**Background**
Builders of 5-inch racing and filming quadcopters buy motors by stator class and winding. We need a brushless motor with its own propeller, turning anticlockwise seen from above. It is for a motor maker that sells 20,000 a year. The maker has winding, pressing, machining, moulding, die-casting, sheet-metal and heat-treatment departments, and the usual suppliers of catalogue parts, coatings, magnets, composites and electronics.

**Goals**
- 2207 class: stator 22 mm across and 7 mm tall; 1,850 rpm/V.
- 1.4 kgf (14 N) of static thrust in ten-second bursts on 22.2 V.
- 0.13 N m for one minute, 0.18 N m peak.
- Turning parts, without propeller, balanced to G6.3 at 30,000 rpm, for the camera's sake.
- A 200 N sideways knock at the top of the propeller's fastening must not leave the motor bent. Spoiled bearings are acceptable if a repair shop can renew them.
- Factory cost below 9 US dollars, propeller included.

**Constraints**
- Frame: flat arm, four M3 screws from below on a 16 mm circle, entering at most 3 mm. Nothing may project below the mounting face.
- Other makers' propellers with a 5 mm bore must fit, held by an M5 nut.
- Height above the arm at most 40 mm; motor body at most 32 mm across; propeller disc at most 145 mm.
- Mass at most 50 g with propeller, without leads.
- Supply: a three-phase sensorless controller limited to 35 A, 120 mm away, to which the user solders the motor.
- Used outdoors in dust and damp grass.

# The design

**What the thrust asks of the motor**

I start at the propeller. The frame allows a 145 mm disc; I take about 129 mm, the 5-inch size, which leaves room between blades and frame. Ideal momentum flow through that disc needs about 290 W for 14 N. A real small propeller needs perhaps half as much again, so I plan for 440 W: 0.14 N m at 30,000 rpm. At 1,850 rpm/V the motor gives 5.16 mN m per ampere, so this is 27 A. The controller's 35 A gives 0.18 N m, and 25 A gives 0.13 N m.

A fast inner rotor with a gearbox could do it, but it adds gears, noise and mass. A rotor outside the stator puts the magnetic force at 11 mm radius and drives the propeller directly. Speed also presses its magnets into their ring instead of pulling them off.

**Teeth, magnets and turns**

I weigh 9 teeth with 12 magnets against 12 with 14. The first has 36 cogging steps a turn, the second 84, so I take 12 and 14. Seven pole pairs at 500 turns a second give 3,500 Hz in the iron. That calls for thin sheets: 35 of 0.2 mm electrical steel make the 7 mm.

The stems are 1.5 mm wide. At 1.8 T each carries 1.8 × 1.5 × 7 = 18.9 µWb. Four teeth a phase, ten turns, seven pole pairs and a distribution factor of 0.966 give 5.1 mV s/rad, or about 1,870 rpm/V in delta. A turn more or fewer would miss by some 10 %. The wire is 0.5 mm, in layers of six and four turns. A fused epoxy skin of 0.1 mm insulates the core and takes less slot than moulded liners.

The magnets are bought neodymium arcs, with 0.2 mm of air between them and the stator. Their return path is a steel ring with a 1 mm wall. It carries about half a tooth's flux, 1.35 T plus leakage.

**Fitting the bearings**

Bearings above and below the stator would give a longer span, but also a taller motor. I put two shielded 684 bearings, 4 × 9 × 4 mm, in the base and its tube through the 11 mm stator bore, one each side of a shoulder. Their centres are 8.1 mm apart. The lower one starts 2.5 mm above the mounting face, which leaves room for a 0.6 mm bush and a button screw whose head ends 0.25 mm above the arm.

Thrust pulls the nut and shaft up. It passes through screw, bush and lower bearing into the shoulder, the base and the frame. A clip could hold the shaft, but it would have to be snapped in while the bell is held down; an M3 screw draws the bell down itself. A soft silicone O-ring under the shaft's collar takes up end play and preloads both inner rings with an estimated 10 N. It works only in a narrow squeeze, so a shim is picked for each motor.

At 100 °C the aluminium seat outgrows the steel ring by about 9 × 12e-6 × 80 = 0.009 mm, which can use up a light press. So the outer rings are also set in retaining compound. The shoulder takes the thrust, so the compound need only stop them creeping, and I choose a low-strength one that lets go to a puller cold. A strong one would need heat, which also reaches the stator's bond and the lead sleeve.

For the knock, I take the tallest hub that the shaft accepts, 9 mm. 200 N at the nut's top is then 25.2 mm above the upper bearing's centre: 5.04 N m. The journal, 3.99 mm with a 2.5 mm bore, has a section modulus of 5.3 mm³, so it sees about 955 MPa. Only a hardened shaft stands that; 420 stainless at 45 HRC yields near 1,100 MPa and resists damp. The upper bearing takes some 820 N and the lower 620 N, so both will be marked.

**A bell of two metals**

A one-piece steel bell would save a joint, but the top needs no magnetic steel and would weigh nearly three times as much. I use a 7075 aluminium cap, pressed and bonded into the steel ring. The magnets rest on a lip in the ring, and notches in the cap space them. Die casting would suit the volume, but this alloy cannot be die-cast, and casting alloys anodise poorly. The cap and base are therefore turned and milled from bar.

Cooling shapes the cap. At 27 A the copper loses about 44 W (27² × 0.06 Ω), and there are only some 5 g of it. Six windows and six slots let air in; it passes between the coils and leaves under the rim.

**The propeller and its grip**

Two blades would need half as much chord again for the same blade area, so there are three. Each weighs about 1.4 g with its centre near 30 mm, so it pulls on the hub with roughly 400 N at 30,000 rpm. A solid hub, a 3 mm thick root and a 1.2 mm blend carry this. I estimate 39 MPa at the blend, and about 50 MPa at the highest speed that 35 A can drive, against 62 MPa yield for polycarbonate. Fatigue from repeated bursts is to be tested. Moulded carbon composite would be stiffer, but the cost aim rules it out for a wearing part.

At 1 N m the M5 nut clamps with about 750 N, or 10 to 13 MPa on the hub's faces. Friction at 4.3 mm mean radius, with a coefficient of 0.25, holds about 0.8 N m, over four times the peak, and grooves in the seat add bite. Turning anticlockwise, the blades' drag tightens a right-hand nut.

**Leads under a spinning rim**

Three 20 AWG silicone leads are soldered to the winding outside the stator's rim, away from the hot coils. Heat-shrink binds the joints to a tongue on the base, so a tug does not reach the thin winding wires. The sleeve passes 1.2 mm below the bell. The winding's links run under the stack, 0.5 mm above the 4.5 mm lugs. Nothing electrical crosses to the rotor.

**Making and assembling**

Some 700,000 sheets a year pay for a progressive die that also interlocks them. The propeller pays for a mould, and the shims and bushes are stamped. Ring and shaft are turned. Bearings, magnets, nut, screw and O-ring are bought.

The core is coated, wound and soldered while loose. Bearings go into the base, then the core is bonded on its tube and the leads are sleeved. Cap, shaft, ring and magnets make the bell, which is balanced with putty in two planes. The O-ring and chosen shim go on, the bell is lowered against the magnets' pull, and bush and screw follow from below. Propeller and nut follow, and a twist tie holds the folded leads. For service, the screw frees the bell; an internal puller then draws the bearings cold.

**Check against the brief**

- Stator 22 × 7 mm: met. Winding, 1,850 rpm/V: calculated within about 1 %; to be tested.
- 14 N thrust: to be tested, as are the ten-second burst and one minute at 0.13 N m. Heat is the main risk, because the copper stores little: 44 W for ten seconds heats 5 g by some 230 K if none escapes, past the wire's 180 °C. What core and air carry off must be worked out before release; if it is too little, the slots need more copper.
- Peak torque: 0.18 N m at 35 A by calculation; to be tested.
- G6.3: 2 µm × 18 g = 0.036 g mm; each bell is trimmed to 0.03, to be confirmed on the balancing machine. In the motor it is not met yet: the journal's 0.01 mm play in the inner rings can shift the bell 5 µm, or 0.09 g mm. The journal needs a fit without play.
- Side knock: the journal sees 955 against 1,100 MPa by calculation; to be tested, because the corner under the collar raises the stress locally. Both bearings are spoiled; renewing them cold, with the puller, is to be tested, and so is whether the weak compound stops the rings creeping when hot.
- Frame: met, four M3 on 16 mm, nothing below the face as drawn. The lead sleeve clears it by only 0.1 mm; if its wall shrinks to more than 0.5 mm, the tongue's underside must rise. Through open holes in lugs only 3 mm thick, screws more than 0.5 mm too long would touch the winding, and a short there can bring the craft down. So the holes are blind, 3.5 mm deep with 1 mm of metal above them. A screw that is too long stops there and leaves the motor loose on the arm, which shows as it is fitted.
- Other propellers: met for 5 mm bores with hubs 5 to 9 mm tall, which I take as the range on sale; that is to be checked against the makers' lists. The thread runs from 4.5 to 15.2 mm above the seat; one cut for our own 7.7 mm hub would take only 5.5 to 7.8 mm. On a taller hub the nut's nylon grips less than a full turn; on a lower one the nut runs out of thread. Either can throw the propeller, so the motor's data sheet states the range.
- Height 37.2 mm, or 37.8 mm with a 9 mm hub, against 40; body 28 mm against 32; disc about 129.5 mm against 145: met.
- Mass: about 43 g without leads against 50 g, met; to be weighed.
- Lead reach: about 145 mm against 120 mm, met.
- Dust and damp: to be tested. The bearings are shielded, but the cooling air can carry grit into the 0.2 mm gap, and the stator's pole faces are bare steel, which rusts; they need a thin lacquer, not in the model yet.
- Cost: not costed, so the 9 dollars stay open until every part and operation is priced. The stamped sheets, moulded propeller and catalogue bearings serve it; two machined 7075 pieces work against it.

design.py (build123d, millimetres) builds the pieces and their assembly, and ends with product, the parts list, where each made piece names the folder of its shop programs. Its other words: bodies: what moves as one, the first standing still; joins: how the copies of a body hold; joints: a tree, each at 0 in the pose drawn; flexible: thin and springy; cables: drawn only; order: each copy with the way it comes from, and how far; show: about six seconds of the product at work; stands: false if it is held, hung or bolted down; mounted: what a wall, door or bench holds; part_of: the larger machine; in_place: wound, tied or threaded where it sits; carries: the load of its use; yearly: how many are made in a year; spec: the ratings, loads, sizes and flows of such a product; drives: what moves each axis; tools: tool points with their payload; tolerances: datums, sizes and fits that matter, by piece.

FILE: design.py
"""Outer-rotor drone motor, 1850 KV, with its three-blade 5 inch propeller."""

import math

from build123d import *


UP = (Align.CENTER, Align.CENTER, Align.MIN)
LEAD_IN = 0.3
EDGE = 0.2
BROKEN = 0.15

# Bearings: two shielded 684 with MC4 radial play, a shoulder between them
BEARING_BORE, BEARING_D, BEARING_W = 4, 9, 4
INNER_RING_D, SHIELD_BORE, OUTER_RING_BORE, SHIELD_SUNK = 5.6, 5.8, 7.8, 0.3
BALL_D, BALL_PCD, BALL_PLAY = 1.6, 6.5, 0.02
LOWER_BEARING_Z, UPPER_BEARING_Z = 2.5, 10.6
BEARING_SEAT_D = BEARING_D - 0.01  # N7, a light press
SEAT_LIMITS, SEAT_FLOOR = [-0.009, 0.006], 0.03  # 9 N7 about the size as it is cut, and the band of the shoulder's faces, turned with it

# Stator: 12 teeth
STATOR_D, STATOR_BORE, STATOR_Z = 22, 11, 7.1
SHEET, SHEETS = 0.2, 35
STACK = SHEET * SHEETS
TEETH, FIRST_TOOTH = 12, 165  # counted clockwise
STEM_W, SLOT_ROOT, SHOE_X = 1.5, 6.4, 10.2
SLOT_MOUTH, SHOE_LIP, SLOT_CORNER = 1.5, 0.1, 0.3
FLAT_X = 5.25  # the flat that clocks the stack on its tube
INTERLOCKS, INTERLOCK_R, PEG_D, PEG_H = 6, 6.3, 0.7, 0.1  # half-sheared pegs at the roots of the teeth
PIT_D = PEG_D - 0.02  # each peg is a press in the sheet below
EPOXY, BARE_BORE, BARE_RIM = 0.1, 12.2, 21.8

# Coils: ten turns a tooth in two layers, for 1850 rpm/V with 1.8 T in the stem
WIRE_D, WIRE_PITCH, FIRST_TURN_X = 0.5, 0.55, 6.9
INNER_TURNS, OUTER_TURNS = 6, 4
INNER_LAYER = STEM_W / 2 + EPOXY + WIRE_D / 2
OUTER_LAYER = INNER_LAYER + WIRE_PITCH
CLIMB = 0.3
WINDING, PHASE_TEETH, PHASES = "AabBCcaABbcC", (0, 1, 6, 7), 3  # a small letter is a coil connected the other way round
LANES = [STATOR_Z - EPOXY - (k + 0.5) * WIRE_D for k in range(4)]  # the links lie under the stack, 0.5 clear of the lugs

# Base: the 16 x 16 frame pattern, four M3 on a 16 mm circle
MOUNT_PCD, MOUNT_THREAD, MOUNT_DEPTH, LUGS, FIRST_LUG = 16, 3, 3.5, 4, 45  # blind and flat-bottomed, so that no screw reaches the winding
LUG_R, LUG_H, WAIST_R = 3, 4.5, 7
STEP_D, SHOULDER_BORE, MOUTH_D = 12, 8, 9.2
TUBE_D, TUBE_FLAT_X = STATOR_BORE - 0.04, FLAT_X - 0.03  # room for the adhesive
TUBE_TOP = UPPER_BEARING_Z + BEARING_W
TUBE_NOSE = 0.4  # leads the stack onto the tube and its flat
LINK_R = STEP_D / 2 + EPOXY + WIRE_D / 2  # the links run round the step
TONGUE_W, TONGUE_FROM, TONGUE_TO, TONGUE_ROOT = 6.5, 11.1, 13.8, 1.6  # strain relief for the leads
TONGUE_UNDER, TONGUE_TOP = 0.5, 2.8
CHANNEL_W, CHANNEL_FROM = 6.8, 6.3

# Flux ring and magnets
BELL_D, RING_Z, RING_H = 28, 6.6, 8.5
RING_BORE, LIP_BORE, LIP_H = 26, 25.2, 0.4
POLES, MAGNET_W, MAGNET_H, AIR_GAP, GLUE_LINE = 14, 4.2, 7, 0.2, 0.03  # north and south face the stator in turn
MAGNET_Z, MAGNET_PLAY = RING_Z + LIP_H, 0.2  # a magnet's play in its notch, in height and in width

# Bell cap; its z = 0 is the face that sits on the flux ring
CAP_Z = RING_Z + RING_H
SEAT_D, SEAT_H = 11.5, 6.9
DECK_H, DECK_SLOPE, SHOULDER_R, BOSS_FILLET = 4.4, 13, 2.7, 0.6
SPIGOT_D, SPIGOT_BORE, SPIGOT_L = RING_BORE + 0.04, 24.4, 1.7  # pressed and bonded into the ring
CEILING_H, CEILING_D = 1.9, 20.6
POCKET_W, POCKET_TOP = MAGNET_W + MAGNET_PLAY, RING_H - LIP_H - MAGNET_H - MAGNET_PLAY  # the notches that space the magnets
SPOKES, SPOKE_W, BELL_ANGLE = 6, 1.6, -17
WINDOW_FROM, WINDOW_RIB_R, WINDOW_CORNER = 6.5, 8.1, 0.8
ARCH_AT, ARCH_R, ARCH_FLOOR, ARCH_SLOPE = 17.5, 5.6, 0.5, 30
VENT_AT, VENT_W, VENT_L = 11.4, 1.5, 3
FLUTE_AT, FLUTE_D = 13.7, 2.5
GRIPS, GRIP_DEPTH, GRIP_FROM = 12, 0.25, 3.3  # radial grooves that bite the hub
SEAT_Z = CAP_Z + SEAT_H

# Balancing: each bell is spun and trimmed in two planes to G6.3 (0.03 g mm) with putty between its magnets. A dab as drawn
# takes out 0.17 g mm; their places and sizes differ from bell to bell
PUTTY_FROM, PUTTY_H = 11.6, 3
DABS = [(3, MAGNET_Z), (4, CAP_Z - SPIGOT_L - PUTTY_H)]  # the gap between two magnets, and the height: on the lip, under the spigot

# Shaft: hollow and hardened, M5 x 0.8 for the nut, M3 for the retaining screw; its z = 0 is its lower end
PROP_THREAD, PROP_PITCH, SHAFT_OUT, NOSE = 5, 0.8, 15.2, 0.4  # a full turn of thread runs in the nut's nylon on hubs up to 9 tall
JOURNAL_D, PRESS_D, PILOT_D = BEARING_BORE - 0.01, PROP_THREAD + 0.03, PROP_THREAD - 0.03
COLLAR_D, COLLAR_H, COLLAR_FILLET, SHAFT_BORE = 6.8, 0.8, 0.5, 2.5  # the collar takes the nut's pull
THREAD_L, SCREW_THREAD, M3_PITCH, SCREW_L, TAP_L = 10.7, 3, 0.5, 5, 6.5
SHAFT_Z = LOWER_BEARING_Z
COLLAR_TOP = CAP_Z + CEILING_H - SHAFT_Z
PRESS_TOP = SEAT_Z - SHAFT_Z - 2 * EDGE
SHAFT_L = SEAT_Z + SHAFT_OUT - SHAFT_Z

# Retention: the soft O-ring preloads both inner rings with about 10 N. The washer is a shim: the gap is gauged on each motor,
# and one of 0.3 to 0.8, in steps of 0.1, is picked that squeezes the cord by 0.3 to 0.4
WASHER_D, WASHER_BORE, WASHER_T = 6.8, 4.1, 0.5
BUSH_D, BUSH_BORE, BUSH_T = 5.7, 3.1, 0.6
CORD = 1.5
ORING_GAP = SHAFT_Z + COLLAR_TOP - COLLAR_H - TUBE_TOP - WASHER_T
SCREW_HEAD_D, SCREW_HEAD_H, SCREW_KEY = 5.7, 1.65, 2

# Propeller: 5 mm bore for M5 shafts, in a solid hub; it turns anticlockwise seen from above. At 30,000 rpm the blades untwist
# by under 4 degrees and give 14 N for 0.14 N m, with 34 MPa along the blade and 39 at the root's blend. At 35,000 rpm, the most
# that 35 A can drive, the blend has 50 MPa of PC's 62. The outer blade keeps the 1 mm wall that PC is moulded with
BLADES, PROP_ANGLE = 3, 12
HUB_D, HUB_H, HUB_BAND, HUB_ROUND, ROOT_BLEND, DRAFT = 13.6, 7.7, 3, 0.9, 1.2, 1
BLADE = [  # station, trailing edge y and z, chord, blade angle, camber in %, thickness, thickness of the trailing edge
    (2, -2.6, 1.9, 7.2, 17, 6, 3.3, 1.2),
    (5, -2.2, 1.8, 9.2, 17, 7, 3.2, 1.1),
    (8.5, -1.8, 1.6, 11.3, 17, 8, 3.0, 0.9),
    (13, -1.3, 1.4, 13.7, 17, 8, 2.3, 0.6),
    (19, -0.4, 1.6, 16.8, 17, 6.5, 1.7, 0.4),
    (25, 0.3, 2.1, 18.6, 17, 4.5, 1.4, 0.3),
    (31, 0.9, 2.6, 19.1, 17, 3.5, 1.3, 0.3),
    (37, 1.2, 3.0, 18.4, 16.5, 3.5, 1.2, 0.3),
    (44, 0.8, 3.3, 16.1, 15, 4.5, 1.2, 0.3),
    (51, 0, 3.6, 13.5, 13, 5, 1.1, 0.3),
    (57, -0.8, 3.7, 11.4, 12, 4.5, 1.1, 0.3),
    (61, -1.3, 3.7, 9.7, 12, 4.5, 1.0, 0.3),
    (63.5, -1.7, 3.6, 7.1, 12, 4.5, 0.9, 0.3),
    (64.7, -1.9, 3.5, 3.2, 12, 4.5, 0.8, 0.3),
]
AEROFOIL = [(0, 0, 0), (0, 0, 0.68), (0.2, 1.15, 0.46), (0.65, 1.9, 0.46), (0.92, 0.3, 0.65)]  # poles: share of chord, of camber, of thickness

# Lock nut: the sizes of DIN 6926 M5; at 1 N m it clamps with 750 N, which is 11 MPa on the hub and holds four times the peak torque
NUT_Z, NUT_ANGLE = SEAT_Z + HUB_H, 3
NUT_AF, NUT_CORNERS, NUT_H, NUT_HEX_H = 8, 8.9, 6.8, 5.1
FLANGE_D, FLANGE_H, FLANGE_CONE = 11.5, 1, 25
CROWN_D, CROWN_MOUTH, CROWN_ROUND, NYLON_D, NYLON_H, NYLON_SUNK = 7.9, 6, 0.6, 6.8, 1.4, 0.4

# Leads: three of 20 AWG in silicone, leaving along -x
LEAD_D, CORE_D, TINNED_L, LEAD_PITCH = 1.8, 0.9, 3, 2.3
JOINT_X, SOLDER_L = -12.8, 2.5  # the joints lie in the open, outside the stator's rim
TAIL_LAP, LEAD_LAP = 2.5, 2  # each sleeve runs past its solder, over the winding's ends and over the lead
SHRUNK_BORE, SHRUNK_WALL, JOINT_SLEEVE_D, NECK_L = 1.2, 0.25, 2.2, 1.5
SLEEVE_X, SLEEVE_L, SLEEVE_WALL = -11.7, 7, 0.4
LEAD_Z = TONGUE_TOP + JOINT_SLEEVE_D / 2
TIE_AT, TIE_ANGLE, TIE_BORE, TIE_T, TIE_W = (-35.8, 1.9, 6), 12, 7.6, 0.7, 2.2
TWIST_D, TWIST_L, TWIST_LEAN = 2, 1.1, 20
HANK = [  # the folds of each lead: along the hank from the tie, across it, up
    [(13, -6.5, -2.5), (6.3, -3.3, -2.8), (0, -1.8, -2.2), (-6.3, -3, -3.3), (-9.6, -4.6, -3.2), (-10.9, -4.3, -1.2), (-9.6, -3.2, 0.8),
     (-4.9, -2.8, 0), (0, -2.8, -0.5), (7.4, -3.3, -0.7), (13.1, -5.7, -0.7), (14.8, -3.4, -0.6), (13.4, -0.9, -1.1), (7, -1.1, -1.1),
     (0, 0, -1.1), (-6.7, -0.4, -1.2), (-10, 0, -1.8), (-13.4, 2.6, -3.5), (-11.2, 6.5, -2.8), (-5.9, 3.7, -1.4), (0, 2.8, -0.5),
     (6, 4, -1), (8.6, 8.2, -1.3), (11.2, 10.6, -1.5), (14.5, 9.6, -3), (18.9, 6.9, -3.4), (23.4, 7.6, -3.5)],
    [(12.1, -3.8, -3), (6.3, -1.3, -3), (0, 0, -2.9), (-6.3, -1.1, -3.1), (-11.4, -3.2, -3.2), (-12.9, -3.3, -1.5), (-12.2, -2.4, 1),
     (-8.5, -1.4, 2.1), (-4.3, -2.2, 2.1), (0, -2.5, 1.4), (8.4, -3.4, 1.1), (14.9, -6.3, 1.3), (18, -4.8, 2.2), (17.3, -2.4, 3.5),
     (9.2, -2.3, 2.9), (0, -1, 2.7), (-6.9, -0.2, 3.4), (-13, 1, 3.4), (-14.9, 1.7, 1), (-13.7, 2.2, -1.1), (-6.1, 2, -0.3),
     (0, 0.9, 0.5), (6, 1.8, -0.4), (11.2, 3, -2.1), (15.9, 3.4, -2.9), (21.3, 2.5, -3.3)],
    [(12.4, -1.1, -3.5), (6.1, 1.1, -2.8), (0, 1.8, -2.2), (-5.7, 1.3, -2.5), (-11.2, -1.1, -3.2), (-12.4, -0.9, -0.4), (-9.7, 0.5, 1.7),
     (-4.9, -0.3, 1), (0, -0.9, 0.5), (6.1, -0.3, 1.1), (11.5, 1.3, -1.1), (17.7, -0.1, 0.5), (16.2, -0.1, 4.1), (8.8, 0.3, 3),
     (0, 1, 2.7), (-6.7, 2.7, 2.7), (-11.8, 4.2, 3.8), (-14.8, 4.5, 1.7), (-13.6, 4.6, -1.2), (-6.5, 4.5, 0.5), (0, 2.5, 1.4),
     (6.3, 4.5, 1), (9.9, 6.3, 1.1), (14.3, 6.3, 0.5), (19.5, 5.1, -0.7)],
]


def polar(r, angle, z=0):
    return Vector(r * math.cos(math.radians(angle)), r * math.sin(math.radians(angle)), z)


def base_outline():
    """Four lugs joined by hollow arcs, and the tongue under the leads."""
    lug = polar(MOUNT_PCD / 2, FIRST_LUG)
    waist = Vector(lug.X + math.sqrt((WAIST_R + LUG_R) ** 2 - lug.Y**2), 0)
    root_y = TONGUE_W / 2 + TONGUE_ROOT
    root = Vector(lug.X + math.sqrt((TONGUE_ROOT + LUG_R) ** 2 - (lug.Y - root_y) ** 2), root_y)
    at_waist, at_root = (lug + (centre - lug).normalized() * LUG_R for centre in (waist, root))
    with BuildSketch() as outline:
        Circle(at_waist.length)
        with PolarLocations(waist.X, LUGS):
            Circle(WAIST_R, mode=Mode.SUBTRACT)
        with PolarLocations(MOUNT_PCD / 2, LUGS, FIRST_LUG):
            Circle(LUG_R)
        Rectangle(root.X, 2 * at_root.Y, align=(Align.MAX, Align.CENTER))
        Rectangle(TONGUE_TO + 1, TONGUE_W, align=(Align.MAX, Align.CENTER))
        with Locations((-root.X, root_y), (-root.X, -root_y)):
            Circle(TONGUE_ROOT, mode=Mode.SUBTRACT)
        Circle(TONGUE_TO, mode=Mode.INTERSECT)
    return outline.sketch


def make_base():
    seat, tube, lower_top = BEARING_SEAT_D / 2, TUBE_D / 2, LOWER_BEARING_Z + BEARING_W
    with BuildPart() as base:
        with BuildSketch(Plane.XZ):
            with BuildLine():
                Polyline(
                    (MOUTH_D / 2 + EDGE, 0), (TONGUE_FROM, 0), (TONGUE_FROM + TONGUE_UNDER, TONGUE_UNDER), (TONGUE_TO + 1, TONGUE_UNDER),
                    (TONGUE_TO + 1, LUG_H), (STEP_D / 2, LUG_H), (STEP_D / 2, STATOR_Z), (tube, STATOR_Z),
                    (tube, TUBE_TOP - TUBE_NOSE), (tube - TUBE_NOSE, TUBE_TOP), (seat + EDGE, TUBE_TOP), (seat, TUBE_TOP - LEAD_IN),
                    (seat, UPPER_BEARING_Z), (SHOULDER_BORE / 2, UPPER_BEARING_Z), (SHOULDER_BORE / 2, lower_top), (seat, lower_top),
                    (seat, LOWER_BEARING_Z), (MOUTH_D / 2, LOWER_BEARING_Z - LEAD_IN), (MOUTH_D / 2, EDGE), close=True)
            make_face()
        revolve()
        extrude(base_outline(), TUBE_TOP, mode=Mode.INTERSECT)
        with BuildSketch(Plane.XY.offset(TONGUE_TOP)):
            with Locations((-CHANNEL_FROM, 0)):
                RectangleRounded(TONGUE_TO, CHANNEL_W, TONGUE_ROOT, align=(Align.MAX, Align.CENTER))
        extrude(amount=LUG_H, mode=Mode.SUBTRACT)
        with Locations((TUBE_FLAT_X, 0, STATOR_Z)):
            Box(1, TUBE_D, TUBE_TOP, align=(Align.MIN, Align.CENTER, Align.MIN), mode=Mode.SUBTRACT)
        with Locations(-Plane.XY), PolarLocations(MOUNT_PCD / 2, LUGS, FIRST_LUG):
            CounterSinkHole(MOUNT_THREAD / 2, MOUNT_THREAD / 2 + LEAD_IN, depth=MOUNT_DEPTH, counter_sink_angle=90)
    return base.part


def slot_corners(grown=0):
    """One winding slot about +x, from its root out past the rim: (x, y, corner radius). grown thickens the teeth."""
    half = 180 / TEETH
    flank = lambda x, y: Vector(x, -y).rotate(Axis.Z, half)
    root = flank(math.sqrt(SLOT_ROOT**2 - (STEM_W / 2) ** 2) + grown, STEM_W / 2 + grown)
    heel = flank(SHOE_X - grown, STEM_W / 2 + grown)
    mouth = SLOT_MOUTH / 2 - grown
    lip_x = heel.X + (heel.Y - mouth) * math.tan(math.radians(half))
    side = [(root.X, root.Y, SLOT_CORNER - grown), (heel.X, heel.Y, SLOT_CORNER - grown), (lip_x, mouth, SHOE_LIP + grown), (STATOR_D / 2 + 0.5, mouth, 0)]
    return side + [(x, -y, r) for x, y, r in reversed(side)]


def toothed_disc(outside, grown=0):
    corners = slot_corners(grown)
    with BuildSketch() as slot:
        Polygon(*[(x, y) for x, y, _ in reversed(corners)], align=None)
        for x, y, r in corners:
            if r:
                fillet(slot.vertices().sort_by_distance((x, y))[0], r)
    with BuildSketch() as disc:
        Circle(outside / 2)
        with PolarLocations(0, TEETH):
            add(slot.sketch, mode=Mode.SUBTRACT)
    return disc.sketch


def interlock_places():
    return [polar(INTERLOCK_R, FIRST_TOOTH + k * 360 / INTERLOCKS) for k in range(INTERLOCKS)]


def plain_sheet():
    with BuildPart() as sheet:
        extrude(toothed_disc(STATOR_D), SHEET)
        with BuildSketch():
            Circle(STATOR_BORE / 2)
            with Locations((FLAT_X, 0)):
                Rectangle(1, STATOR_BORE, align=(Align.MIN, Align.CENTER), mode=Mode.SUBTRACT)
        extrude(amount=SHEET, mode=Mode.SUBTRACT)
    return sheet.part


def make_lamination():
    """Pegs below and pits above lock each sheet to the next."""
    sheet = plain_sheet()
    with BuildPart() as lamination:
        add(sheet)
        with BuildSketch(), Locations(interlock_places()):
            Circle(PEG_D / 2)
        extrude(amount=-PEG_H)
        with BuildSketch(Plane.XY.offset(SHEET)), Locations(interlock_places()):
            Circle(PIT_D / 2)
        extrude(amount=-PEG_H, mode=Mode.SUBTRACT)
    return lamination.part


def make_end_lamination():
    """The lowest sheet has holes and no pegs, so that one stack parts from the next in the die."""
    sheet = plain_sheet()
    with BuildPart() as lamination:
        add(sheet)
        with Locations(interlock_places()):
            Hole(PIT_D / 2)
    return lamination.part


def make_core_coating():
    """The epoxy skin on the slots and both faces of the stack; bore and pole faces stay bare."""
    with BuildPart() as skin:
        extrude(toothed_disc(BARE_RIM, EPOXY).moved(Pos(0, 0, -EPOXY)), STACK + 2 * EPOXY)
        extrude(toothed_disc(STATOR_D), STACK, mode=Mode.SUBTRACT)
        Cylinder(BARE_BORE / 2, 3 * STACK, mode=Mode.SUBTRACT)
    return skin.part


def coil_legs():
    """The straight runs through the slots, as (start, end), in the order they are wound: out along the stem, then back on top."""
    rows = [FIRST_TURN_X + k * WIRE_PITCH for k in range(INNER_TURNS)]
    places = [(x, side * INNER_LAYER) for x in rows for side in (1, -1)]
    for k in range(1, OUTER_TURNS + 1):
        places += [(rows[-k], OUTER_LAYER), (rows[-k - 1], -OUTER_LAYER)]
    legs = []
    for k, (x, y) in enumerate(places):
        low = -EPOXY - (CLIMB if k in (2 * INNER_TURNS - 1, 2 * INNER_TURNS) else 0)
        ends = Vector(x, y, low), Vector(x, y, STACK + EPOXY)
        legs.append(ends[::-1] if k % 2 else ends)
    return legs


def make_coil():
    legs = coil_legs()
    with BuildPart() as coil:
        with BuildLine() as path:
            for start, end in legs:
                Line(start, end)
            for (start, end), (following, _) in zip(legs, legs[1:]):
                TangentArc(end, following, tangent=end - start)
        with BuildSketch(Plane(legs[0][0])):
            Circle(WIRE_D / 2)
        sweep(path=path.wire())
    return coil.part


def make_flux_ring():
    bore, outside = RING_BORE / 2, BELL_D / 2
    with BuildPart() as ring:
        with BuildSketch(Plane.XZ):
            with BuildLine():
                Polyline(
                    (LIP_BORE / 2, 0), (outside - LEAD_IN, 0), (outside, LEAD_IN), (outside, RING_H - EDGE), (outside - EDGE, RING_H),
                    (bore + LEAD_IN, RING_H), (bore, RING_H - LEAD_IN), (bore, LIP_H), (LIP_BORE / 2, LIP_H), close=True)
            make_face()
        revolve()
    return ring.part


def make_magnet():
    with BuildPart() as magnet:
        with BuildSketch():
            Circle(RING_BORE / 2 - GLUE_LINE)
            Circle(STATOR_D / 2 + AIR_GAP, mode=Mode.SUBTRACT)
            Rectangle(RING_BORE, MAGNET_W, align=(Align.MIN, Align.CENTER), mode=Mode.INTERSECT)
        extrude(amount=MAGNET_H)
        chamfer(magnet.edges().filter_by(Axis.Z), BROKEN)
        chamfer(magnet.edges().filter_by(Plane.XY), BROKEN / 2)
    return magnet.part


def make_balance_putty():
    """One dab, about +x, on the flux ring between two magnets."""
    with BuildPart() as dab:
        with BuildSketch():
            Circle(RING_BORE / 2)
            Circle(PUTTY_FROM, mode=Mode.SUBTRACT)
            Rectangle(RING_BORE, MAGNET_W, align=(Align.MIN, Align.CENTER), mode=Mode.INTERSECT)
            for side in (1, -1):
                Rectangle(2 * RING_BORE, POCKET_W, rotation=side * 180 / POLES, mode=Mode.SUBTRACT)
        extrude(amount=PUTTY_H)
        fillet(dab.edges().filter_by(GeomType.CIRCLE).group_by(SortBy.RADIUS)[0], 2 * LEAD_IN)
    return dab.part


def cap_crown():
    """The cap's outer profile, (radius, z), from the seat's edge over the sloping deck and the shoulder down to the rim."""
    seat, outside = SEAT_D / 2, BELL_D / 2
    corner = DECK_H - (outside - seat) * math.tan(math.radians(DECK_SLOPE))
    with BuildLine() as crown:
        FilletPolyline((seat, SEAT_H - EDGE), (seat, DECK_H), (outside, corner), (outside, 0), radius=(BOSS_FILLET, SHOULDER_R))
        Line((seat - EDGE, SEAT_H), (seat, SEAT_H - EDGE))
    return crown.wire()


def cap_window():
    """One window between two spokes, about +x; the rib of the arch bounds it outside."""
    along, across, arch = polar(1, 180 / SPOKES), polar(1, 180 / SPOKES - 90), polar(ARCH_AT, 0)
    inset = SPOKE_W / 2 + WINDOW_CORNER
    root = along * math.sqrt((WINDOW_FROM + WINDOW_CORNER) ** 2 - inset**2) + across * inset
    lobe = along * (arch.dot(along) - math.sqrt((WINDOW_RIB_R + WINDOW_CORNER) ** 2 - (arch.dot(across) - inset) ** 2)) + across * inset
    at_hub, at_rib = root.normalized() * WINDOW_FROM, lobe + (arch - lobe).normalized() * WINDOW_CORNER
    with BuildSketch() as window:
        with BuildLine():
            side = Line(root - across * WINDOW_CORNER, lobe - across * WINDOW_CORNER)
            TangentArc(side @ 0, at_hub, tangent=-along)
            TangentArc(side @ 1, at_rib, tangent=along)
            mirror(about=Plane.XZ)
            ThreePointArc(at_hub, (WINDOW_FROM, 0), (at_hub.X, -at_hub.Y))
            ThreePointArc(at_rib, (ARCH_AT - WINDOW_RIB_R, 0), (at_rib.X, -at_rib.Y))
        make_face()
    return window.sketch


def make_bell_cap():
    bore, spigot = PROP_THREAD / 2, SPIGOT_D / 2
    with BuildPart() as flute:
        with BuildSketch(Plane.XZ):
            with Locations((0, ARCH_FLOOR)):
                SlotOverall(SEAT_H, FLUTE_D, rotation=90, align=(Align.MIN, Align.CENTER))
            split(bisect_by=Plane.YZ)
        revolve()
    with BuildPart() as grip:
        with Locations(Location((GRIP_FROM, 0, SEAT_H - GRIP_DEPTH))):
            Cone(0, 2 * GRIP_DEPTH, 2 * GRIP_DEPTH, align=UP)
        with BuildSketch(Plane.YZ.offset(GRIP_FROM)):
            Polygon((0, SEAT_H - GRIP_DEPTH), (2 * GRIP_DEPTH, SEAT_H + GRIP_DEPTH), (-2 * GRIP_DEPTH, SEAT_H + GRIP_DEPTH), align=None)
        extrude(amount=SEAT_D / 2 - GRIP_FROM + EDGE)
    crown, window = cap_crown(), cap_window()
    with BuildPart() as cap:
        with BuildSketch(Plane.XZ):
            with BuildLine():
                add(crown)
                Polyline(
                    (BELL_D / 2, 0), (spigot, 0), (spigot, LEAD_IN - SPIGOT_L), (spigot - LEAD_IN, -SPIGOT_L), (SPIGOT_BORE / 2, -SPIGOT_L),
                    (SPIGOT_BORE / 2, 0), (CEILING_D / 2, CEILING_H), (bore + LEAD_IN, CEILING_H), (bore, CEILING_H + LEAD_IN),
                    (bore, SEAT_H - EDGE), (bore + EDGE, SEAT_H), (SEAT_D / 2 - EDGE, SEAT_H))
            make_face()
        revolve()
        with BuildSketch():
            with PolarLocations(0, SPOKES):
                add(window)
            with PolarLocations(VENT_AT, SPOKES):
                SlotOverall(VENT_L, VENT_W, rotation=90)
        extrude(amount=SEAT_H, mode=Mode.SUBTRACT)
        with Locations((0, 0, ARCH_FLOOR)), PolarLocations(ARCH_AT, SPOKES):
            Cone(ARCH_R, ARCH_R + DECK_H * math.tan(math.radians(ARCH_SLOPE)), DECK_H, align=UP, mode=Mode.SUBTRACT)
        with PolarLocations(FLUTE_AT, SPOKES, 180 / SPOKES):
            add(flute.part, mode=Mode.SUBTRACT)
        with PolarLocations(0, GRIPS):
            add(grip.part, mode=Mode.SUBTRACT)
        with BuildSketch(Plane.XY.offset(-POCKET_TOP)):
            with PolarLocations(SPIGOT_BORE / 2, POLES):
                Rectangle(BELL_D - SPIGOT_BORE, POCKET_W)
        extrude(amount=-SPIGOT_L, mode=Mode.SUBTRACT)
    return cap.part


def make_shaft():
    journal, press, pilot, thread, hole = JOURNAL_D / 2, PRESS_D / 2, PILOT_D / 2, PROP_THREAD / 2, SHAFT_BORE / 2
    with BuildPart() as shaft:
        with BuildSketch(Plane.XZ) as half:
            with BuildLine():
                Polyline(
                    (SCREW_THREAD / 2, 0), (journal - EDGE / 2, 0), (journal, LEAD_IN), (journal, COLLAR_TOP - COLLAR_H),
                    (COLLAR_D / 2, COLLAR_TOP - COLLAR_H), (COLLAR_D / 2, COLLAR_TOP), (press, COLLAR_TOP), (press, PRESS_TOP - LEAD_IN),
                    (pilot, PRESS_TOP), (pilot, SHAFT_L - THREAD_L), (thread, SHAFT_L - THREAD_L), (thread, SHAFT_L - NOSE),
                    (thread - NOSE, SHAFT_L), (hole + EDGE, SHAFT_L), (hole, SHAFT_L - EDGE), (hole, TAP_L), (SCREW_THREAD / 2, TAP_L), close=True)
            make_face()
            fillet(half.vertices().sort_by_distance((journal, COLLAR_TOP - COLLAR_H))[0], COLLAR_FILLET)
        revolve()
    return shaft.part


def plain_ring(outside, bore, height):
    with BuildPart() as ring:
        with BuildSketch():
            Circle(outside / 2)
            Circle(bore / 2, mode=Mode.SUBTRACT)
        extrude(amount=height)
    return ring.part


def make_thrust_washer():
    return plain_ring(WASHER_D, WASHER_BORE, WASHER_T)


def make_lower_bush():
    return plain_ring(BUSH_D, BUSH_BORE, BUSH_T)


def blade_rows():
    """The rows of BLADE, with one more halfway along the smooth curve between each two."""
    first, last = ([3 * a - 3 * b + c for a, b, c in zip(*rows)] for rows in (BLADE[:3], BLADE[:-4:-1]))
    rows, padded = [], [first, *BLADE, last]
    for four in zip(padded, padded[1:], padded[2:], padded[3:]):
        rows += [four[1], [(9 * (b + c) - a - d) / 16 for a, b, c, d in zip(*four)]]
    return [*rows, BLADE[-1]]


def aerofoil(row, side):
    """The poles of the back (side 1) or the face (side -1) of one section, from leading to trailing edge."""
    x, y, z, chord, angle, camber, thickness, trailing = row
    poles = [(chord * (1 - along), arch * camber / 100 * chord + side * depth * thickness) for along, arch, depth in AEROFOIL]
    return [Vector(x, y, z) + Vector(0, *pole).rotate(Axis.X, angle) for pole in (*poles, (0, side * trailing / 2))]


def trailing_edge(row):
    """The poles of the round that joins back and face."""
    (*_, over, back), (*_, under, face) = aerofoil(row, 1), aerofoil(row, -1)
    reach = (back - face).length / 2
    return [back, back + (back - over).normalized() * reach, face + (face - under).normalized() * reach, face]


def blade():
    sections = []
    for row in blade_rows():
        with BuildLine() as section:
            Bezier(*aerofoil(row, 1))
            Bezier(*trailing_edge(row))
            Bezier(*reversed(aerofoil(row, -1)))
        sections.append(Face(section.wire()))
    with BuildPart() as lofted:
        loft(sections)
    return lofted.part


def hub():
    with BuildPart() as drum:
        with BuildSketch(Plane.XZ) as half:
            top = HUB_D / 2 - (HUB_H - HUB_BAND) * math.tan(math.radians(DRAFT))
            Polygon((0, 0), (HUB_D / 2, 0), (HUB_D / 2, HUB_BAND), (top, HUB_H), (0, HUB_H), align=None)
            fillet(half.vertices().sort_by_distance((top, HUB_H))[0], HUB_ROUND)
        revolve()
    return drum.part


def make_propeller():
    one_blade, drum = blade(), hub()
    with BuildPart() as propeller:
        add(drum.rotate(Axis.Z, -45))
        with PolarLocations(0, BLADES):
            add(one_blade)
        fillet(propeller.edges(Select.NEW), ROOT_BLEND)
        Cylinder(PROP_THREAD / 2, HUB_H, align=UP, mode=Mode.SUBTRACT)
    return propeller.part


def make_lock_nut():
    cone_top = FLANGE_H + (FLANGE_D - CROWN_D) / 2 * math.tan(math.radians(FLANGE_CONE))
    with BuildPart() as nut:
        with BuildSketch():
            RegularPolygon(NUT_AF / 2, 6, major_radius=False)
            Circle(NUT_CORNERS / 2, mode=Mode.INTERSECT)
        extrude(amount=NUT_HEX_H)
        Cone(CROWN_D / 2 + NUT_HEX_H * math.sqrt(3), CROWN_D / 2, NUT_HEX_H, align=UP, mode=Mode.INTERSECT)
        with BuildSketch(Plane.XZ) as half:
            Polygon((0, 0), (FLANGE_D / 2, 0), (FLANGE_D / 2, FLANGE_H), (CROWN_D / 2, cone_top), (CROWN_D / 2, NUT_H), (0, NUT_H), align=None)
            fillet(half.vertices().sort_by_distance((CROWN_D / 2, NUT_H))[0], CROWN_ROUND)
            fillet(half.vertices().group_by(Axis.X)[-1], LEAD_IN)
        revolve()
        Cylinder(PROP_THREAD / 2, NUT_H, align=UP, mode=Mode.SUBTRACT)
        with Locations((0, 0, NUT_H - NYLON_SUNK - NYLON_H)):
            Cylinder(NYLON_D / 2, NYLON_H, align=UP, mode=Mode.SUBTRACT)
            Cylinder(CROWN_MOUTH / 2, NUT_H, align=UP, mode=Mode.SUBTRACT)
    return nut.part


def make_nut_insert():
    return plain_ring(NYLON_D, PROP_THREAD, NYLON_H)


def make_bearing_inner():
    with BuildPart() as ring:
        add(plain_ring(INNER_RING_D, BEARING_BORE, BEARING_W))
        with Locations((0, 0, BEARING_W / 2)):
            Torus(BALL_PCD / 2, BALL_D / 2 + BALL_PLAY, mode=Mode.SUBTRACT)
    return ring.part


def make_bearing_outer():
    """The outer ring with its shields, and the row of balls drawn as one ring."""
    with BuildPart() as ring:
        Cylinder(BEARING_D / 2, BEARING_W, align=UP)
        chamfer(ring.edges().filter_by(GeomType.CIRCLE), BROKEN)
        Cylinder(SHIELD_BORE / 2, BEARING_W, align=UP, mode=Mode.SUBTRACT)
        with Locations((0, 0, 0), (0, 0, BEARING_W - SHIELD_SUNK)):
            Cylinder(OUTER_RING_BORE / 2, SHIELD_SUNK, align=UP, mode=Mode.SUBTRACT)
        with Locations((0, 0, BEARING_W / 2)):
            Torus(BALL_PCD / 2, BALL_D / 2)
    return ring.part


def make_o_ring():
    with BuildPart() as ring:
        Torus((BEARING_BORE + CORD) / 2, CORD / 2)
    return ring.part


def make_shaft_screw():
    with BuildPart() as screw:
        with BuildSketch(Plane.XZ):
            with BuildLine():
                Polyline((SCREW_KEY * 0.7, SCREW_HEAD_H), (0, SCREW_HEAD_H), (0, -SCREW_L), (SCREW_THREAD / 2 - LEAD_IN, -SCREW_L),
                         (SCREW_THREAD / 2, LEAD_IN - SCREW_L), (SCREW_THREAD / 2, 0), (SCREW_HEAD_D / 2, 0), (SCREW_HEAD_D / 2, LEAD_IN))
                RadiusArc((SCREW_KEY * 0.7, SCREW_HEAD_H), (SCREW_HEAD_D / 2, LEAD_IN), SCREW_THREAD)
            make_face()
        revolve()
        with BuildSketch(Plane.XY.offset(SCREW_HEAD_H)):
            RegularPolygon(SCREW_KEY / 2, 6, major_radius=False)
        extrude(amount=-0.7 * SCREW_HEAD_H, mode=Mode.SUBTRACT)
    return screw.part


def make_solder_joint():
    with BuildPart() as joint:
        Cylinder(LEAD_D / 2, SOLDER_L, align=UP)
        fillet(joint.edges().filter_by(GeomType.CIRCLE), LEAD_IN)
        Cylinder(CORE_D / 2, SOLDER_L, align=UP, mode=Mode.SUBTRACT)
    return joint.part


def make_joint_sleeve():
    """Shrunk right down on the winding's two ends, and tight over the solder and the lead; z = 0 is the solder's inner end."""
    neck, lead, end = SHRUNK_BORE / 2, LEAD_D / 2, SOLDER_L + LEAD_LAP
    with BuildPart() as sleeve:
        with BuildSketch(Plane.XZ):
            Polygon((neck, -TAIL_LAP), (neck + SHRUNK_WALL, -TAIL_LAP), (neck + SHRUNK_WALL, NECK_L - TAIL_LAP), (JOINT_SLEEVE_D / 2, 0),
                    (JOINT_SLEEVE_D / 2, end), (lead, end), (lead, 0), (neck, NECK_L - TAIL_LAP), align=None)
        revolve()
    return sleeve.part


def make_lead_sleeve():
    """Shrunk over the three joint sleeves and the base's tongue; it lies along -x."""
    middle = LEAD_Z - TONGUE_UNDER
    with BuildPart() as sleeve:
        for wall, mode in ((SLEEVE_WALL, Mode.ADD), (0, Mode.SUBTRACT)):
            with BuildSketch(Plane.YZ) as section:
                with Locations((0, -wall)):
                    Rectangle(TONGUE_W + 2 * wall, middle + wall, align=(Align.CENTER, Align.MIN))
                with Locations((0, middle)):
                    Rectangle(2 * LEAD_PITCH, JOINT_SLEEVE_D / 2 + 2 * wall)
                    with GridLocations(LEAD_PITCH, 0, PHASES, 1):
                        Circle(JOINT_SLEEVE_D / 2 + wall)
                if wall:
                    fillet(section.vertices().group_by(Axis.Y)[0], wall)
            extrude(amount=-SLEEVE_L, mode=mode)
    return sleeve.part


def make_hank_tie():
    """A twist tie round the folded leads; they pass through it along x."""
    with BuildPart() as tie:
        with BuildSketch():
            with Locations((0, (TIE_BORE + TIE_T) / 2)):
                RectangleRounded(TIE_W, TIE_T, TIE_T / 3)
        revolve(axis=Axis.X)
        with Locations(Rot(-TWIST_LEAN, 0, 0) * Pos(0, 0, (TIE_BORE + TIE_T) / 2)):
            Cone(TWIST_D / 2, TWIST_D / 4, TWIST_L, align=UP)
    return tie.part


def lead_route(k):
    """Lead k, from its solder joint through the sleeve and along its folds in the hank."""
    y = (k - 1) * LEAD_PITCH
    straight = [Vector(x, y, LEAD_Z) for x in (JOINT_X - SOLDER_L, JOINT_X - SOLDER_L - LEAD_LAP, SLEEVE_X - SLEEVE_L)]
    return straight + [Vector(TIE_AT) + Vector(fold).rotate(Axis.Z, TIE_ANGLE) for fold in HANK[k]]


def coil_tail(tooth, leaving, r, z):
    """The wire from where the current leaves or enters a coil, down and along its slot to a lane; and the angle at which it gets there."""
    legs = coil_legs()
    x, y, low = legs[-1][1] if leaving == WINDING[tooth % TEETH].isupper() else legs[0][0]
    angle, bend, inner = FIRST_TOOTH - tooth * 360 / TEETH, WIRE_D / 4, math.sqrt(r**2 - y**2)
    points = [(x, y, STATOR_Z + low), (x, y, z + bend), (x - bend, y, z), (inner + bend, y, z)]
    return [Vector(p).rotate(Axis.Z, angle) for p in points], angle + math.degrees(math.asin(y / r))


def lane(r, start, end, z_start, z_end):
    """Points round the base's step between two angles; a wire that changes lane does so in the middle third."""
    turn_in = math.copysign(2, end - start)
    start, end = start + turn_in, end - turn_in
    steps = math.ceil(abs(end - start) / 10)
    shares = [0, 0.2 / steps, *(k / steps for k in range(1, steps)), 1 - 0.2 / steps, 1]
    return [polar(r, start + (end - start) * s, z_start + (z_end - z_start) * min(max(3 * s - 1, 0), 1)) for s in shares]


def winding_links():
    """The enamelled wire from coil to coil in each phase, and from both ends of each phase to a corner of the delta."""
    routes, (pair, upper, lower, last) = [], LANES
    for phase in range(PHASES):
        teeth = [k + phase * TEETH // PHASES for k in PHASE_TEETH]
        for first, second in zip(teeth, teeth[1:]):
            z_start, z_end = (pair, pair) if second - first == 1 else (lower, upper)
            (out, start), (back, end) = coil_tail(first, True, LINK_R, z_start), coil_tail(second, False, LINK_R, z_end)
            routes.append([*out, *lane(LINK_R, start, end, z_start, z_end), *reversed(back)])
        for tooth, leaving in ((teeth[0], False), (teeth[-1], True)):
            beside = phase == PHASES - 1  # the last phase's ends run outside those of the others
            r = LINK_R + WIRE_D * beside
            tail, angle = coil_tail(tooth, leaving, r, last)
            side = round(tail[0].Y / SLOT_ROOT)
            y = side * LEAD_PITCH + math.copysign(WIRE_D / 2, side * (beside - 0.5) or tail[0].Y)
            sleeved = [Vector(x, y, LEAD_Z) for x in (JOINT_X + TAIL_LAP + 2 * WIRE_D, JOINT_X + TAIL_LAP, JOINT_X)]
            way = lane(r, angle % 360, 180 - side * (20 if beside else 15), last, last)
            routes.append([*(tail[:3 if beside else 4] + way if side else tail[:2]), sleeved[0] + Vector(1.5, 0, 0.4), *sleeved])
    return routes


def stripped_ends(k):
    """The bare core of lead k: one end lies in the solder joint, the other is tinned for the controller."""
    start, *_, before, end = lead_route(k)
    return [start + Vector(SOLDER_L, 0, 0), start], [end, end + (end - before).normalized() * TINNED_L]


def cable(d, finish, points):
    """A cable on the stator that runs smoothly through the points."""
    steps = [(b - a).normalized() for a, b in zip(points, points[1:])]
    ways = [steps[0], *((a + b).normalized() for a, b in zip(steps, steps[1:])), steps[-1]]
    return {"d": d, "finish": finish, "through": [["stator", [round(v, 3) for v in p], [round(v, 3) for v in w]] for p, w in zip(points, ways)]}


def copies(name, count):
    return [f"{name}-{k + 1}" for k in range(count)]


if __name__ == "__main__":
    lamination, coil, magnet = make_lamination(), make_coil(), make_magnet()
    inner, outer, solder, joint_sleeve = make_bearing_inner(), make_bearing_outer(), make_solder_joint(), make_joint_sleeve()
    bell, putty = Rot(0, 0, BELL_ANGLE), make_balance_putty()
    poles = [Pos(0, 0, MAGNET_Z) * place for place in PolarLocations(0, POLES, BELL_ANGLE)]
    joint_places = [Pos(JOINT_X, k * LEAD_PITCH, LEAD_Z) * Rot(0, -90, 0) for k in (-1, 0, 1)]
    assembly = Compound(children=[
        Location() * make_base(),  # Base-1
        *[Pos(0, 0, z) * outer for z in (LOWER_BEARING_Z, UPPER_BEARING_Z)],  # Bearing outer
        *[Pos(0, 0, z) * inner for z in (LOWER_BEARING_Z, UPPER_BEARING_Z)],  # Bearing inner
        Pos(0, 0, STATOR_Z) * make_end_lamination(),  # End lamination-1
        *[Pos(0, 0, STATOR_Z + k * SHEET) * lamination for k in range(1, SHEETS)],  # Lamination
        Pos(0, 0, STATOR_Z) * make_core_coating(),  # Core coating-1
        *[Pos(0, 0, STATOR_Z) * place * coil for place in PolarLocations(0, TEETH, FIRST_TOOTH, -360)],  # Coil
        *[place * solder for place in joint_places],  # Solder joint
        *[place * joint_sleeve for place in joint_places],  # Joint sleeve
        Pos(SLEEVE_X, 0, TONGUE_UNDER) * make_lead_sleeve(),  # Lead sleeve-1
        Pos(TIE_AT) * Rot(0, 0, TIE_ANGLE) * make_hank_tie(),  # Hank tie-1
        Pos(0, 0, CAP_Z) * bell * make_bell_cap(),  # Bell cap-1
        Pos(0, 0, RING_Z) * make_flux_ring(),  # Flux ring-1
        *[place * magnet for place in poles[0::2]],  # Magnet N
        *[place * magnet for place in poles[1::2]],  # Magnet S
        *[Pos(0, 0, z) * bell * Rot(0, 0, (gap + 0.5) * 360 / POLES) * putty for gap, z in DABS],  # Balance putty
        Pos(0, 0, SHAFT_Z) * make_shaft(),  # Shaft-1
        Pos(0, 0, TUBE_TOP + WASHER_T + ORING_GAP / 2) * make_o_ring(),  # O-ring-1
        Pos(0, 0, TUBE_TOP) * make_thrust_washer(),  # Thrust washer-1
        Pos(0, 0, SHAFT_Z - BUSH_T) * make_lower_bush(),  # Lower bush-1
        Pos(0, 0, SHAFT_Z - BUSH_T) * Rot(180, 0, 0) * make_shaft_screw(),  # Shaft screw-1
        Pos(0, 0, SEAT_Z) * Rot(0, 0, PROP_ANGLE) * make_propeller(),  # Propeller-1
        Pos(0, 0, NUT_Z) * Rot(0, 0, NUT_ANGLE) * make_lock_nut(),  # Lock nut-1
        Pos(0, 0, NUT_Z + NUT_H - NYLON_SUNK - NYLON_H) * make_nut_insert(),  # Nut insert-1
    ])

LAMINATIONS, COILS = ["End lamination-1", *copies("Lamination", SHEETS - 1)], copies("Coil", TEETH)
MAGNETS = [magnet for pair in zip(copies("Magnet N", POLES // 2), copies("Magnet S", POLES // 2)) for magnet in pair]
PUTTY = copies("Balance putty", len(DABS))
SOLDER, JOINT_SLEEVES = copies("Solder joint", PHASES), copies("Joint sleeve", PHASES)
ABOVE, BELOW = [0, 0, 1], [0, 0, -1]
NUT = "DIN 6926 M5 flange lock nut with nylon insert, black aluminium"
ARC = "NdFeB arc magnet N52SH 4.2 x 7 x 1.8, nickel-plated, magnetised through its thickness"

product = {
    "name": "Brushless drone motor, 1850 KV, with three-blade propeller",
    "yearly": 20000,
    "part_of": "5 inch quadcopter",
    "stands": False,  # it is screwed to a frame arm
    "mounted": ["Base-1"],
    "pieces": {
        "Base": {"folder": "base", "material": "aluminium 7075-T6", "finish": "black anodised"},
        "Lamination": {"folder": "lamination", "material": "electrical steel M270-35A", "finish": "steel"},
        "End lamination": {"folder": "end_lamination", "material": "electrical steel M270-35A", "finish": "steel"},
        "Coil": {"folder": "coil", "material": "copper", "finish": "copper", "flexible": True},  # class H enamelled wire, needle-wound
        "Bell cap": {"folder": "bell_cap", "material": "aluminium 7075-T6", "finish": "black anodised"},
        "Flux ring": {"folder": "flux_ring", "material": "mild steel S235", "finish": "#3a3636 paint"},
        "Shaft": {"folder": "shaft", "material": "stainless steel 420", "finish": "stainless steel",
                  "threads": [{"male": True, "d": PROP_THREAD, "pitch": PROP_PITCH, "from": [0, 0, SHAFT_L], "to": [0, 0, SHAFT_L - THREAD_L]},
                              {"male": False, "d": SCREW_THREAD, "pitch": M3_PITCH, "from": [0, 0, 0], "to": [0, 0, TAP_L]}]},
        "Thrust washer": {"folder": "thrust_washer", "material": "brass C260", "finish": "brass"},
        "Lower bush": {"folder": "lower_bush", "material": "brass C260", "finish": "brass"},
        "Propeller": {"folder": "propeller", "material": "PC", "finish": "#f0321e translucent plastic"},
        "Bearing outer": {"bought": "BEARING 684"},  # with the shields and the balls
        "Bearing inner": {"bought": "BEARING 684"},
        "O-ring": {"bought": "ORING 4x1.5", "material": "silicone"},  # 50 Shore A
        "Shaft screw": {"bought": "ISO7380 M3x5"},
        "Magnet N": {"bought": f"{ARC}, north on the hollow face, marked", "material": "neodymium", "finish": "nickel", "grams": 0.39},
        "Magnet S": {"bought": f"{ARC}, south on the hollow face", "material": "neodymium", "finish": "nickel", "grams": 0.39},
        "Balance putty": {"bought": "epoxy resin balancing putty, 2.5 g/cm3", "material": "epoxy resin", "finish": "blue plastic", "grams": 0.014},
        "Core coating": {"bought": "epoxy insulating resin for motor cores, class H", "material": "epoxy resin", "finish": "green plastic", "grams": 0.2},
        "Solder joint": {"bought": "solder Sn99.3Cu0.7", "material": "tin", "finish": "tin", "grams": 0.03},
        "Joint sleeve": {"bought": "heat-shrink tube 2.4/1.2 mm, thin wall 0.25, 150 C", "material": "polyolefin", "finish": "black rubber", "grams": 0.01},
        "Lead sleeve": {"bought": "heat-shrink tube 8/4 mm, adhesive-lined, 125 C", "material": "polyolefin", "finish": "black rubber", "grams": 0.08},
        "Hank tie": {"bought": "twist tie 2.2 mm, black", "material": "PVC", "finish": "#2a2a2a plastic", "grams": 0.08},
        "Lock nut": {"bought": NUT, "material": "aluminium 7075-T6", "finish": "black anodised", "grams": 0.8,
                     "threads": [{"male": False, "d": PROP_THREAD, "pitch": PROP_PITCH, "from": [0, 0, 0], "to": [0, 0, NUT_H - NYLON_SUNK - NYLON_H]}]},
        "Nut insert": {"bought": NUT, "material": "PA6", "finish": "#55563c plastic", "grams": 0.03},
    },
    "bodies": {
        "stator": ["Base-1"],
        "rotor": ["Shaft-1", "Bell cap-1", "Flux ring-1", *MAGNETS, *PUTTY, "Bearing inner-1", "Bearing inner-2", "O-ring-1",
                  "Thrust washer-1", "Lower bush-1", "Shaft screw-1", "Propeller-1", "Lock nut-1", "Nut insert-1"],
    },
    "joins": [
        ["Bearing outer-1", "Base-1", "press"],
        ["Bearing outer-2", "Base-1", "press"],
        *[[ring, "Base-1", "glue"] for ring in copies("Bearing outer", 2)],  # low-strength retaining compound, which stops them creeping and lets go to a puller cold
        *[[upper, lower, "press"] for lower, upper in zip(LAMINATIONS, LAMINATIONS[1:])],  # the interlocks
        *[[sheet, "Base-1", "glue"] for sheet in LAMINATIONS],  # retaining compound in the stack's bore
        ["Core coating-1", LAMINATIONS[-1], "glue"],  # fused to the whole stack
        *[[coil, "Core coating-1", "glue"] for coil in COILS],  # wound tight and varnished
        *[[sleeve, joint, "press"] for sleeve, joint in zip(JOINT_SLEEVES, SOLDER)],  # shrunk on
        *[["Lead sleeve-1", inside, "glue"] for inside in ("Base-1", *JOINT_SLEEVES)],  # its adhesive lining
        ["Shaft screw-1", "Shaft-1", "glue"],  # threadlocker
        ["Shaft-1", "Bell cap-1", "press"],
        ["Bell cap-1", "Flux ring-1", "press"],
        ["Bell cap-1", "Flux ring-1", "glue"],  # retaining compound
        *[[stuck, "Flux ring-1", "glue"] for stuck in (*MAGNETS, *PUTTY)],
    ],
    "tolerances": {"Base": {"features": [
        *[{"at": [BEARING_SEAT_D / 2, 0, z + BEARING_W / 2], "size": SEAT_LIMITS} for z in (LOWER_BEARING_Z, UPPER_BEARING_Z)],
        *[{"at": [(BEARING_SEAT_D + SHOULDER_BORE) / 4, 0, z], "place": SEAT_FLOOR} for z in (LOWER_BEARING_Z + BEARING_W, UPPER_BEARING_Z)]]}},
    "joints": [{"name": "spin", "type": "hinge", "on": "stator", "moves": "rotor", "at": [0, 0, UPPER_BEARING_Z], "axis": [0, 0, 1]}],
    "drives": [{"joint": "spin", "by": ["Lamination-17", "Magnet N-1"], "rated": 0.13, "peak": 0.18, "speed": 180000, "brake": False}],
    "tools": [{"on": "Propeller-1", "at": [0, 0, NUT_Z], "payload_kg": 1.4}],  # the static thrust, for bursts
    "carries": [{"on": ["Propeller-1"], "newtons": 14, "way": ABOVE}],
    # Supply: three phases at 22.2 V (six cells), 25 A rated and 35 A peak, from a 45 A sensorless speed controller on the frame, which also
    # brakes and stops the motor, and whose current limit is set to 35 A. The winding's resistance and inductance hold full throttle to about
    # 30,000 rpm and 27 A, or 32,000 rpm and 31 A on a charged pack; it is for bursts of ten seconds. Each 20 AWG lead runs from its tinned end
    # to a solder joint, a corner of the delta; from there one length of enamelled wire runs through the four coils of a phase to the next
    # corner. There is no brake, encoder, sensor or board, and nothing crosses the joint.
    "cables": [
        *[cable(LEAD_D, "black rubber", lead_route(k)) for k in range(PHASES)],
        *[cable(CORE_D, "tin", end) for k in range(PHASES) for end in stripped_ends(k)],
        *[cable(WIRE_D, "copper", route) for route in winding_links()],
    ],
    "order": [
        {"put": ["Base-1"]},
        {"put": ["Bearing outer-1", "Bearing inner-1"], "from": BELOW, "travel": 10},
        {"put": ["Bearing outer-2", "Bearing inner-2"], "from": ABOVE, "travel": 10},
        {"group": "stack", "steps": [{"put": [sheet], "from": ABOVE, "travel": 5} for sheet in LAMINATIONS]},  # in the die, one sheet a stroke
        {"group": "wound core", "steps": [
            {"put": ["@stack"]},
            {"put": ["Core coating-1"], "in_place": "poured"},  # powder, fused on the hot stack
            *[{"put": [coil], "in_place": "wound"} for coil in COILS],
            {"put": SOLDER, "from": [-1, 0, 0], "travel": 10},  # each lead is soldered to two winding ends while the core is loose
            *[{"put": [sleeve], "in_place": "threaded"} for sleeve in JOINT_SLEEVES]]},  # slid along its lead over the joint, and shrunk
        {"put": ["@wound core"], "from": ABOVE, "travel": 15},
        {"put": ["Lead sleeve-1"], "from": [-1, 0, 0], "travel": 10},
        {"group": "bell", "steps": [
            {"put": ["Bell cap-1"]},
            {"put": ["Shaft-1"], "from": BELOW, "travel": 25},
            {"put": ["Flux ring-1"], "from": BELOW, "travel": 25},
            *[{"put": [magnet], "path": [list(polar(-2, BELL_ANGLE + k * 360 / POLES)), [0, 0, -15]]} for k, magnet in enumerate(MAGNETS)],
            {"put": PUTTY, "in_place": "poured"},  # on the balancing machine, and spun again when it has set
            {"put": ["O-ring-1"], "from": BELOW, "travel": 15},
            {"put": ["Thrust washer-1"], "from": BELOW, "travel": 15}]},
        {"put": ["@bell"], "from": ABOVE, "travel": 20},
        {"put": ["Lower bush-1"], "from": BELOW, "travel": 8},
        {"put": ["Shaft screw-1"], "from": BELOW, "travel": 12},
        {"put": ["Propeller-1"], "from": ABOVE, "travel": 20},
        {"put": ["Lock nut-1", "Nut insert-1"], "from": ABOVE, "travel": 12},
        {"put": ["Hank tie-1"], "in_place": "tied"},
    ],
    "show": [{"move": {"spin": 360}, "seconds": 2}, {"move": {"spin": 3240}, "seconds": 3, "steady": True}, {"move": {"spin": 3600}, "seconds": 1}],
    "spec": {"grams": 43, "volts": 22.2, "watts": 780, "mates": [["Base-1", "PCD 16"], ["Shaft-1", "M5"]]},
}
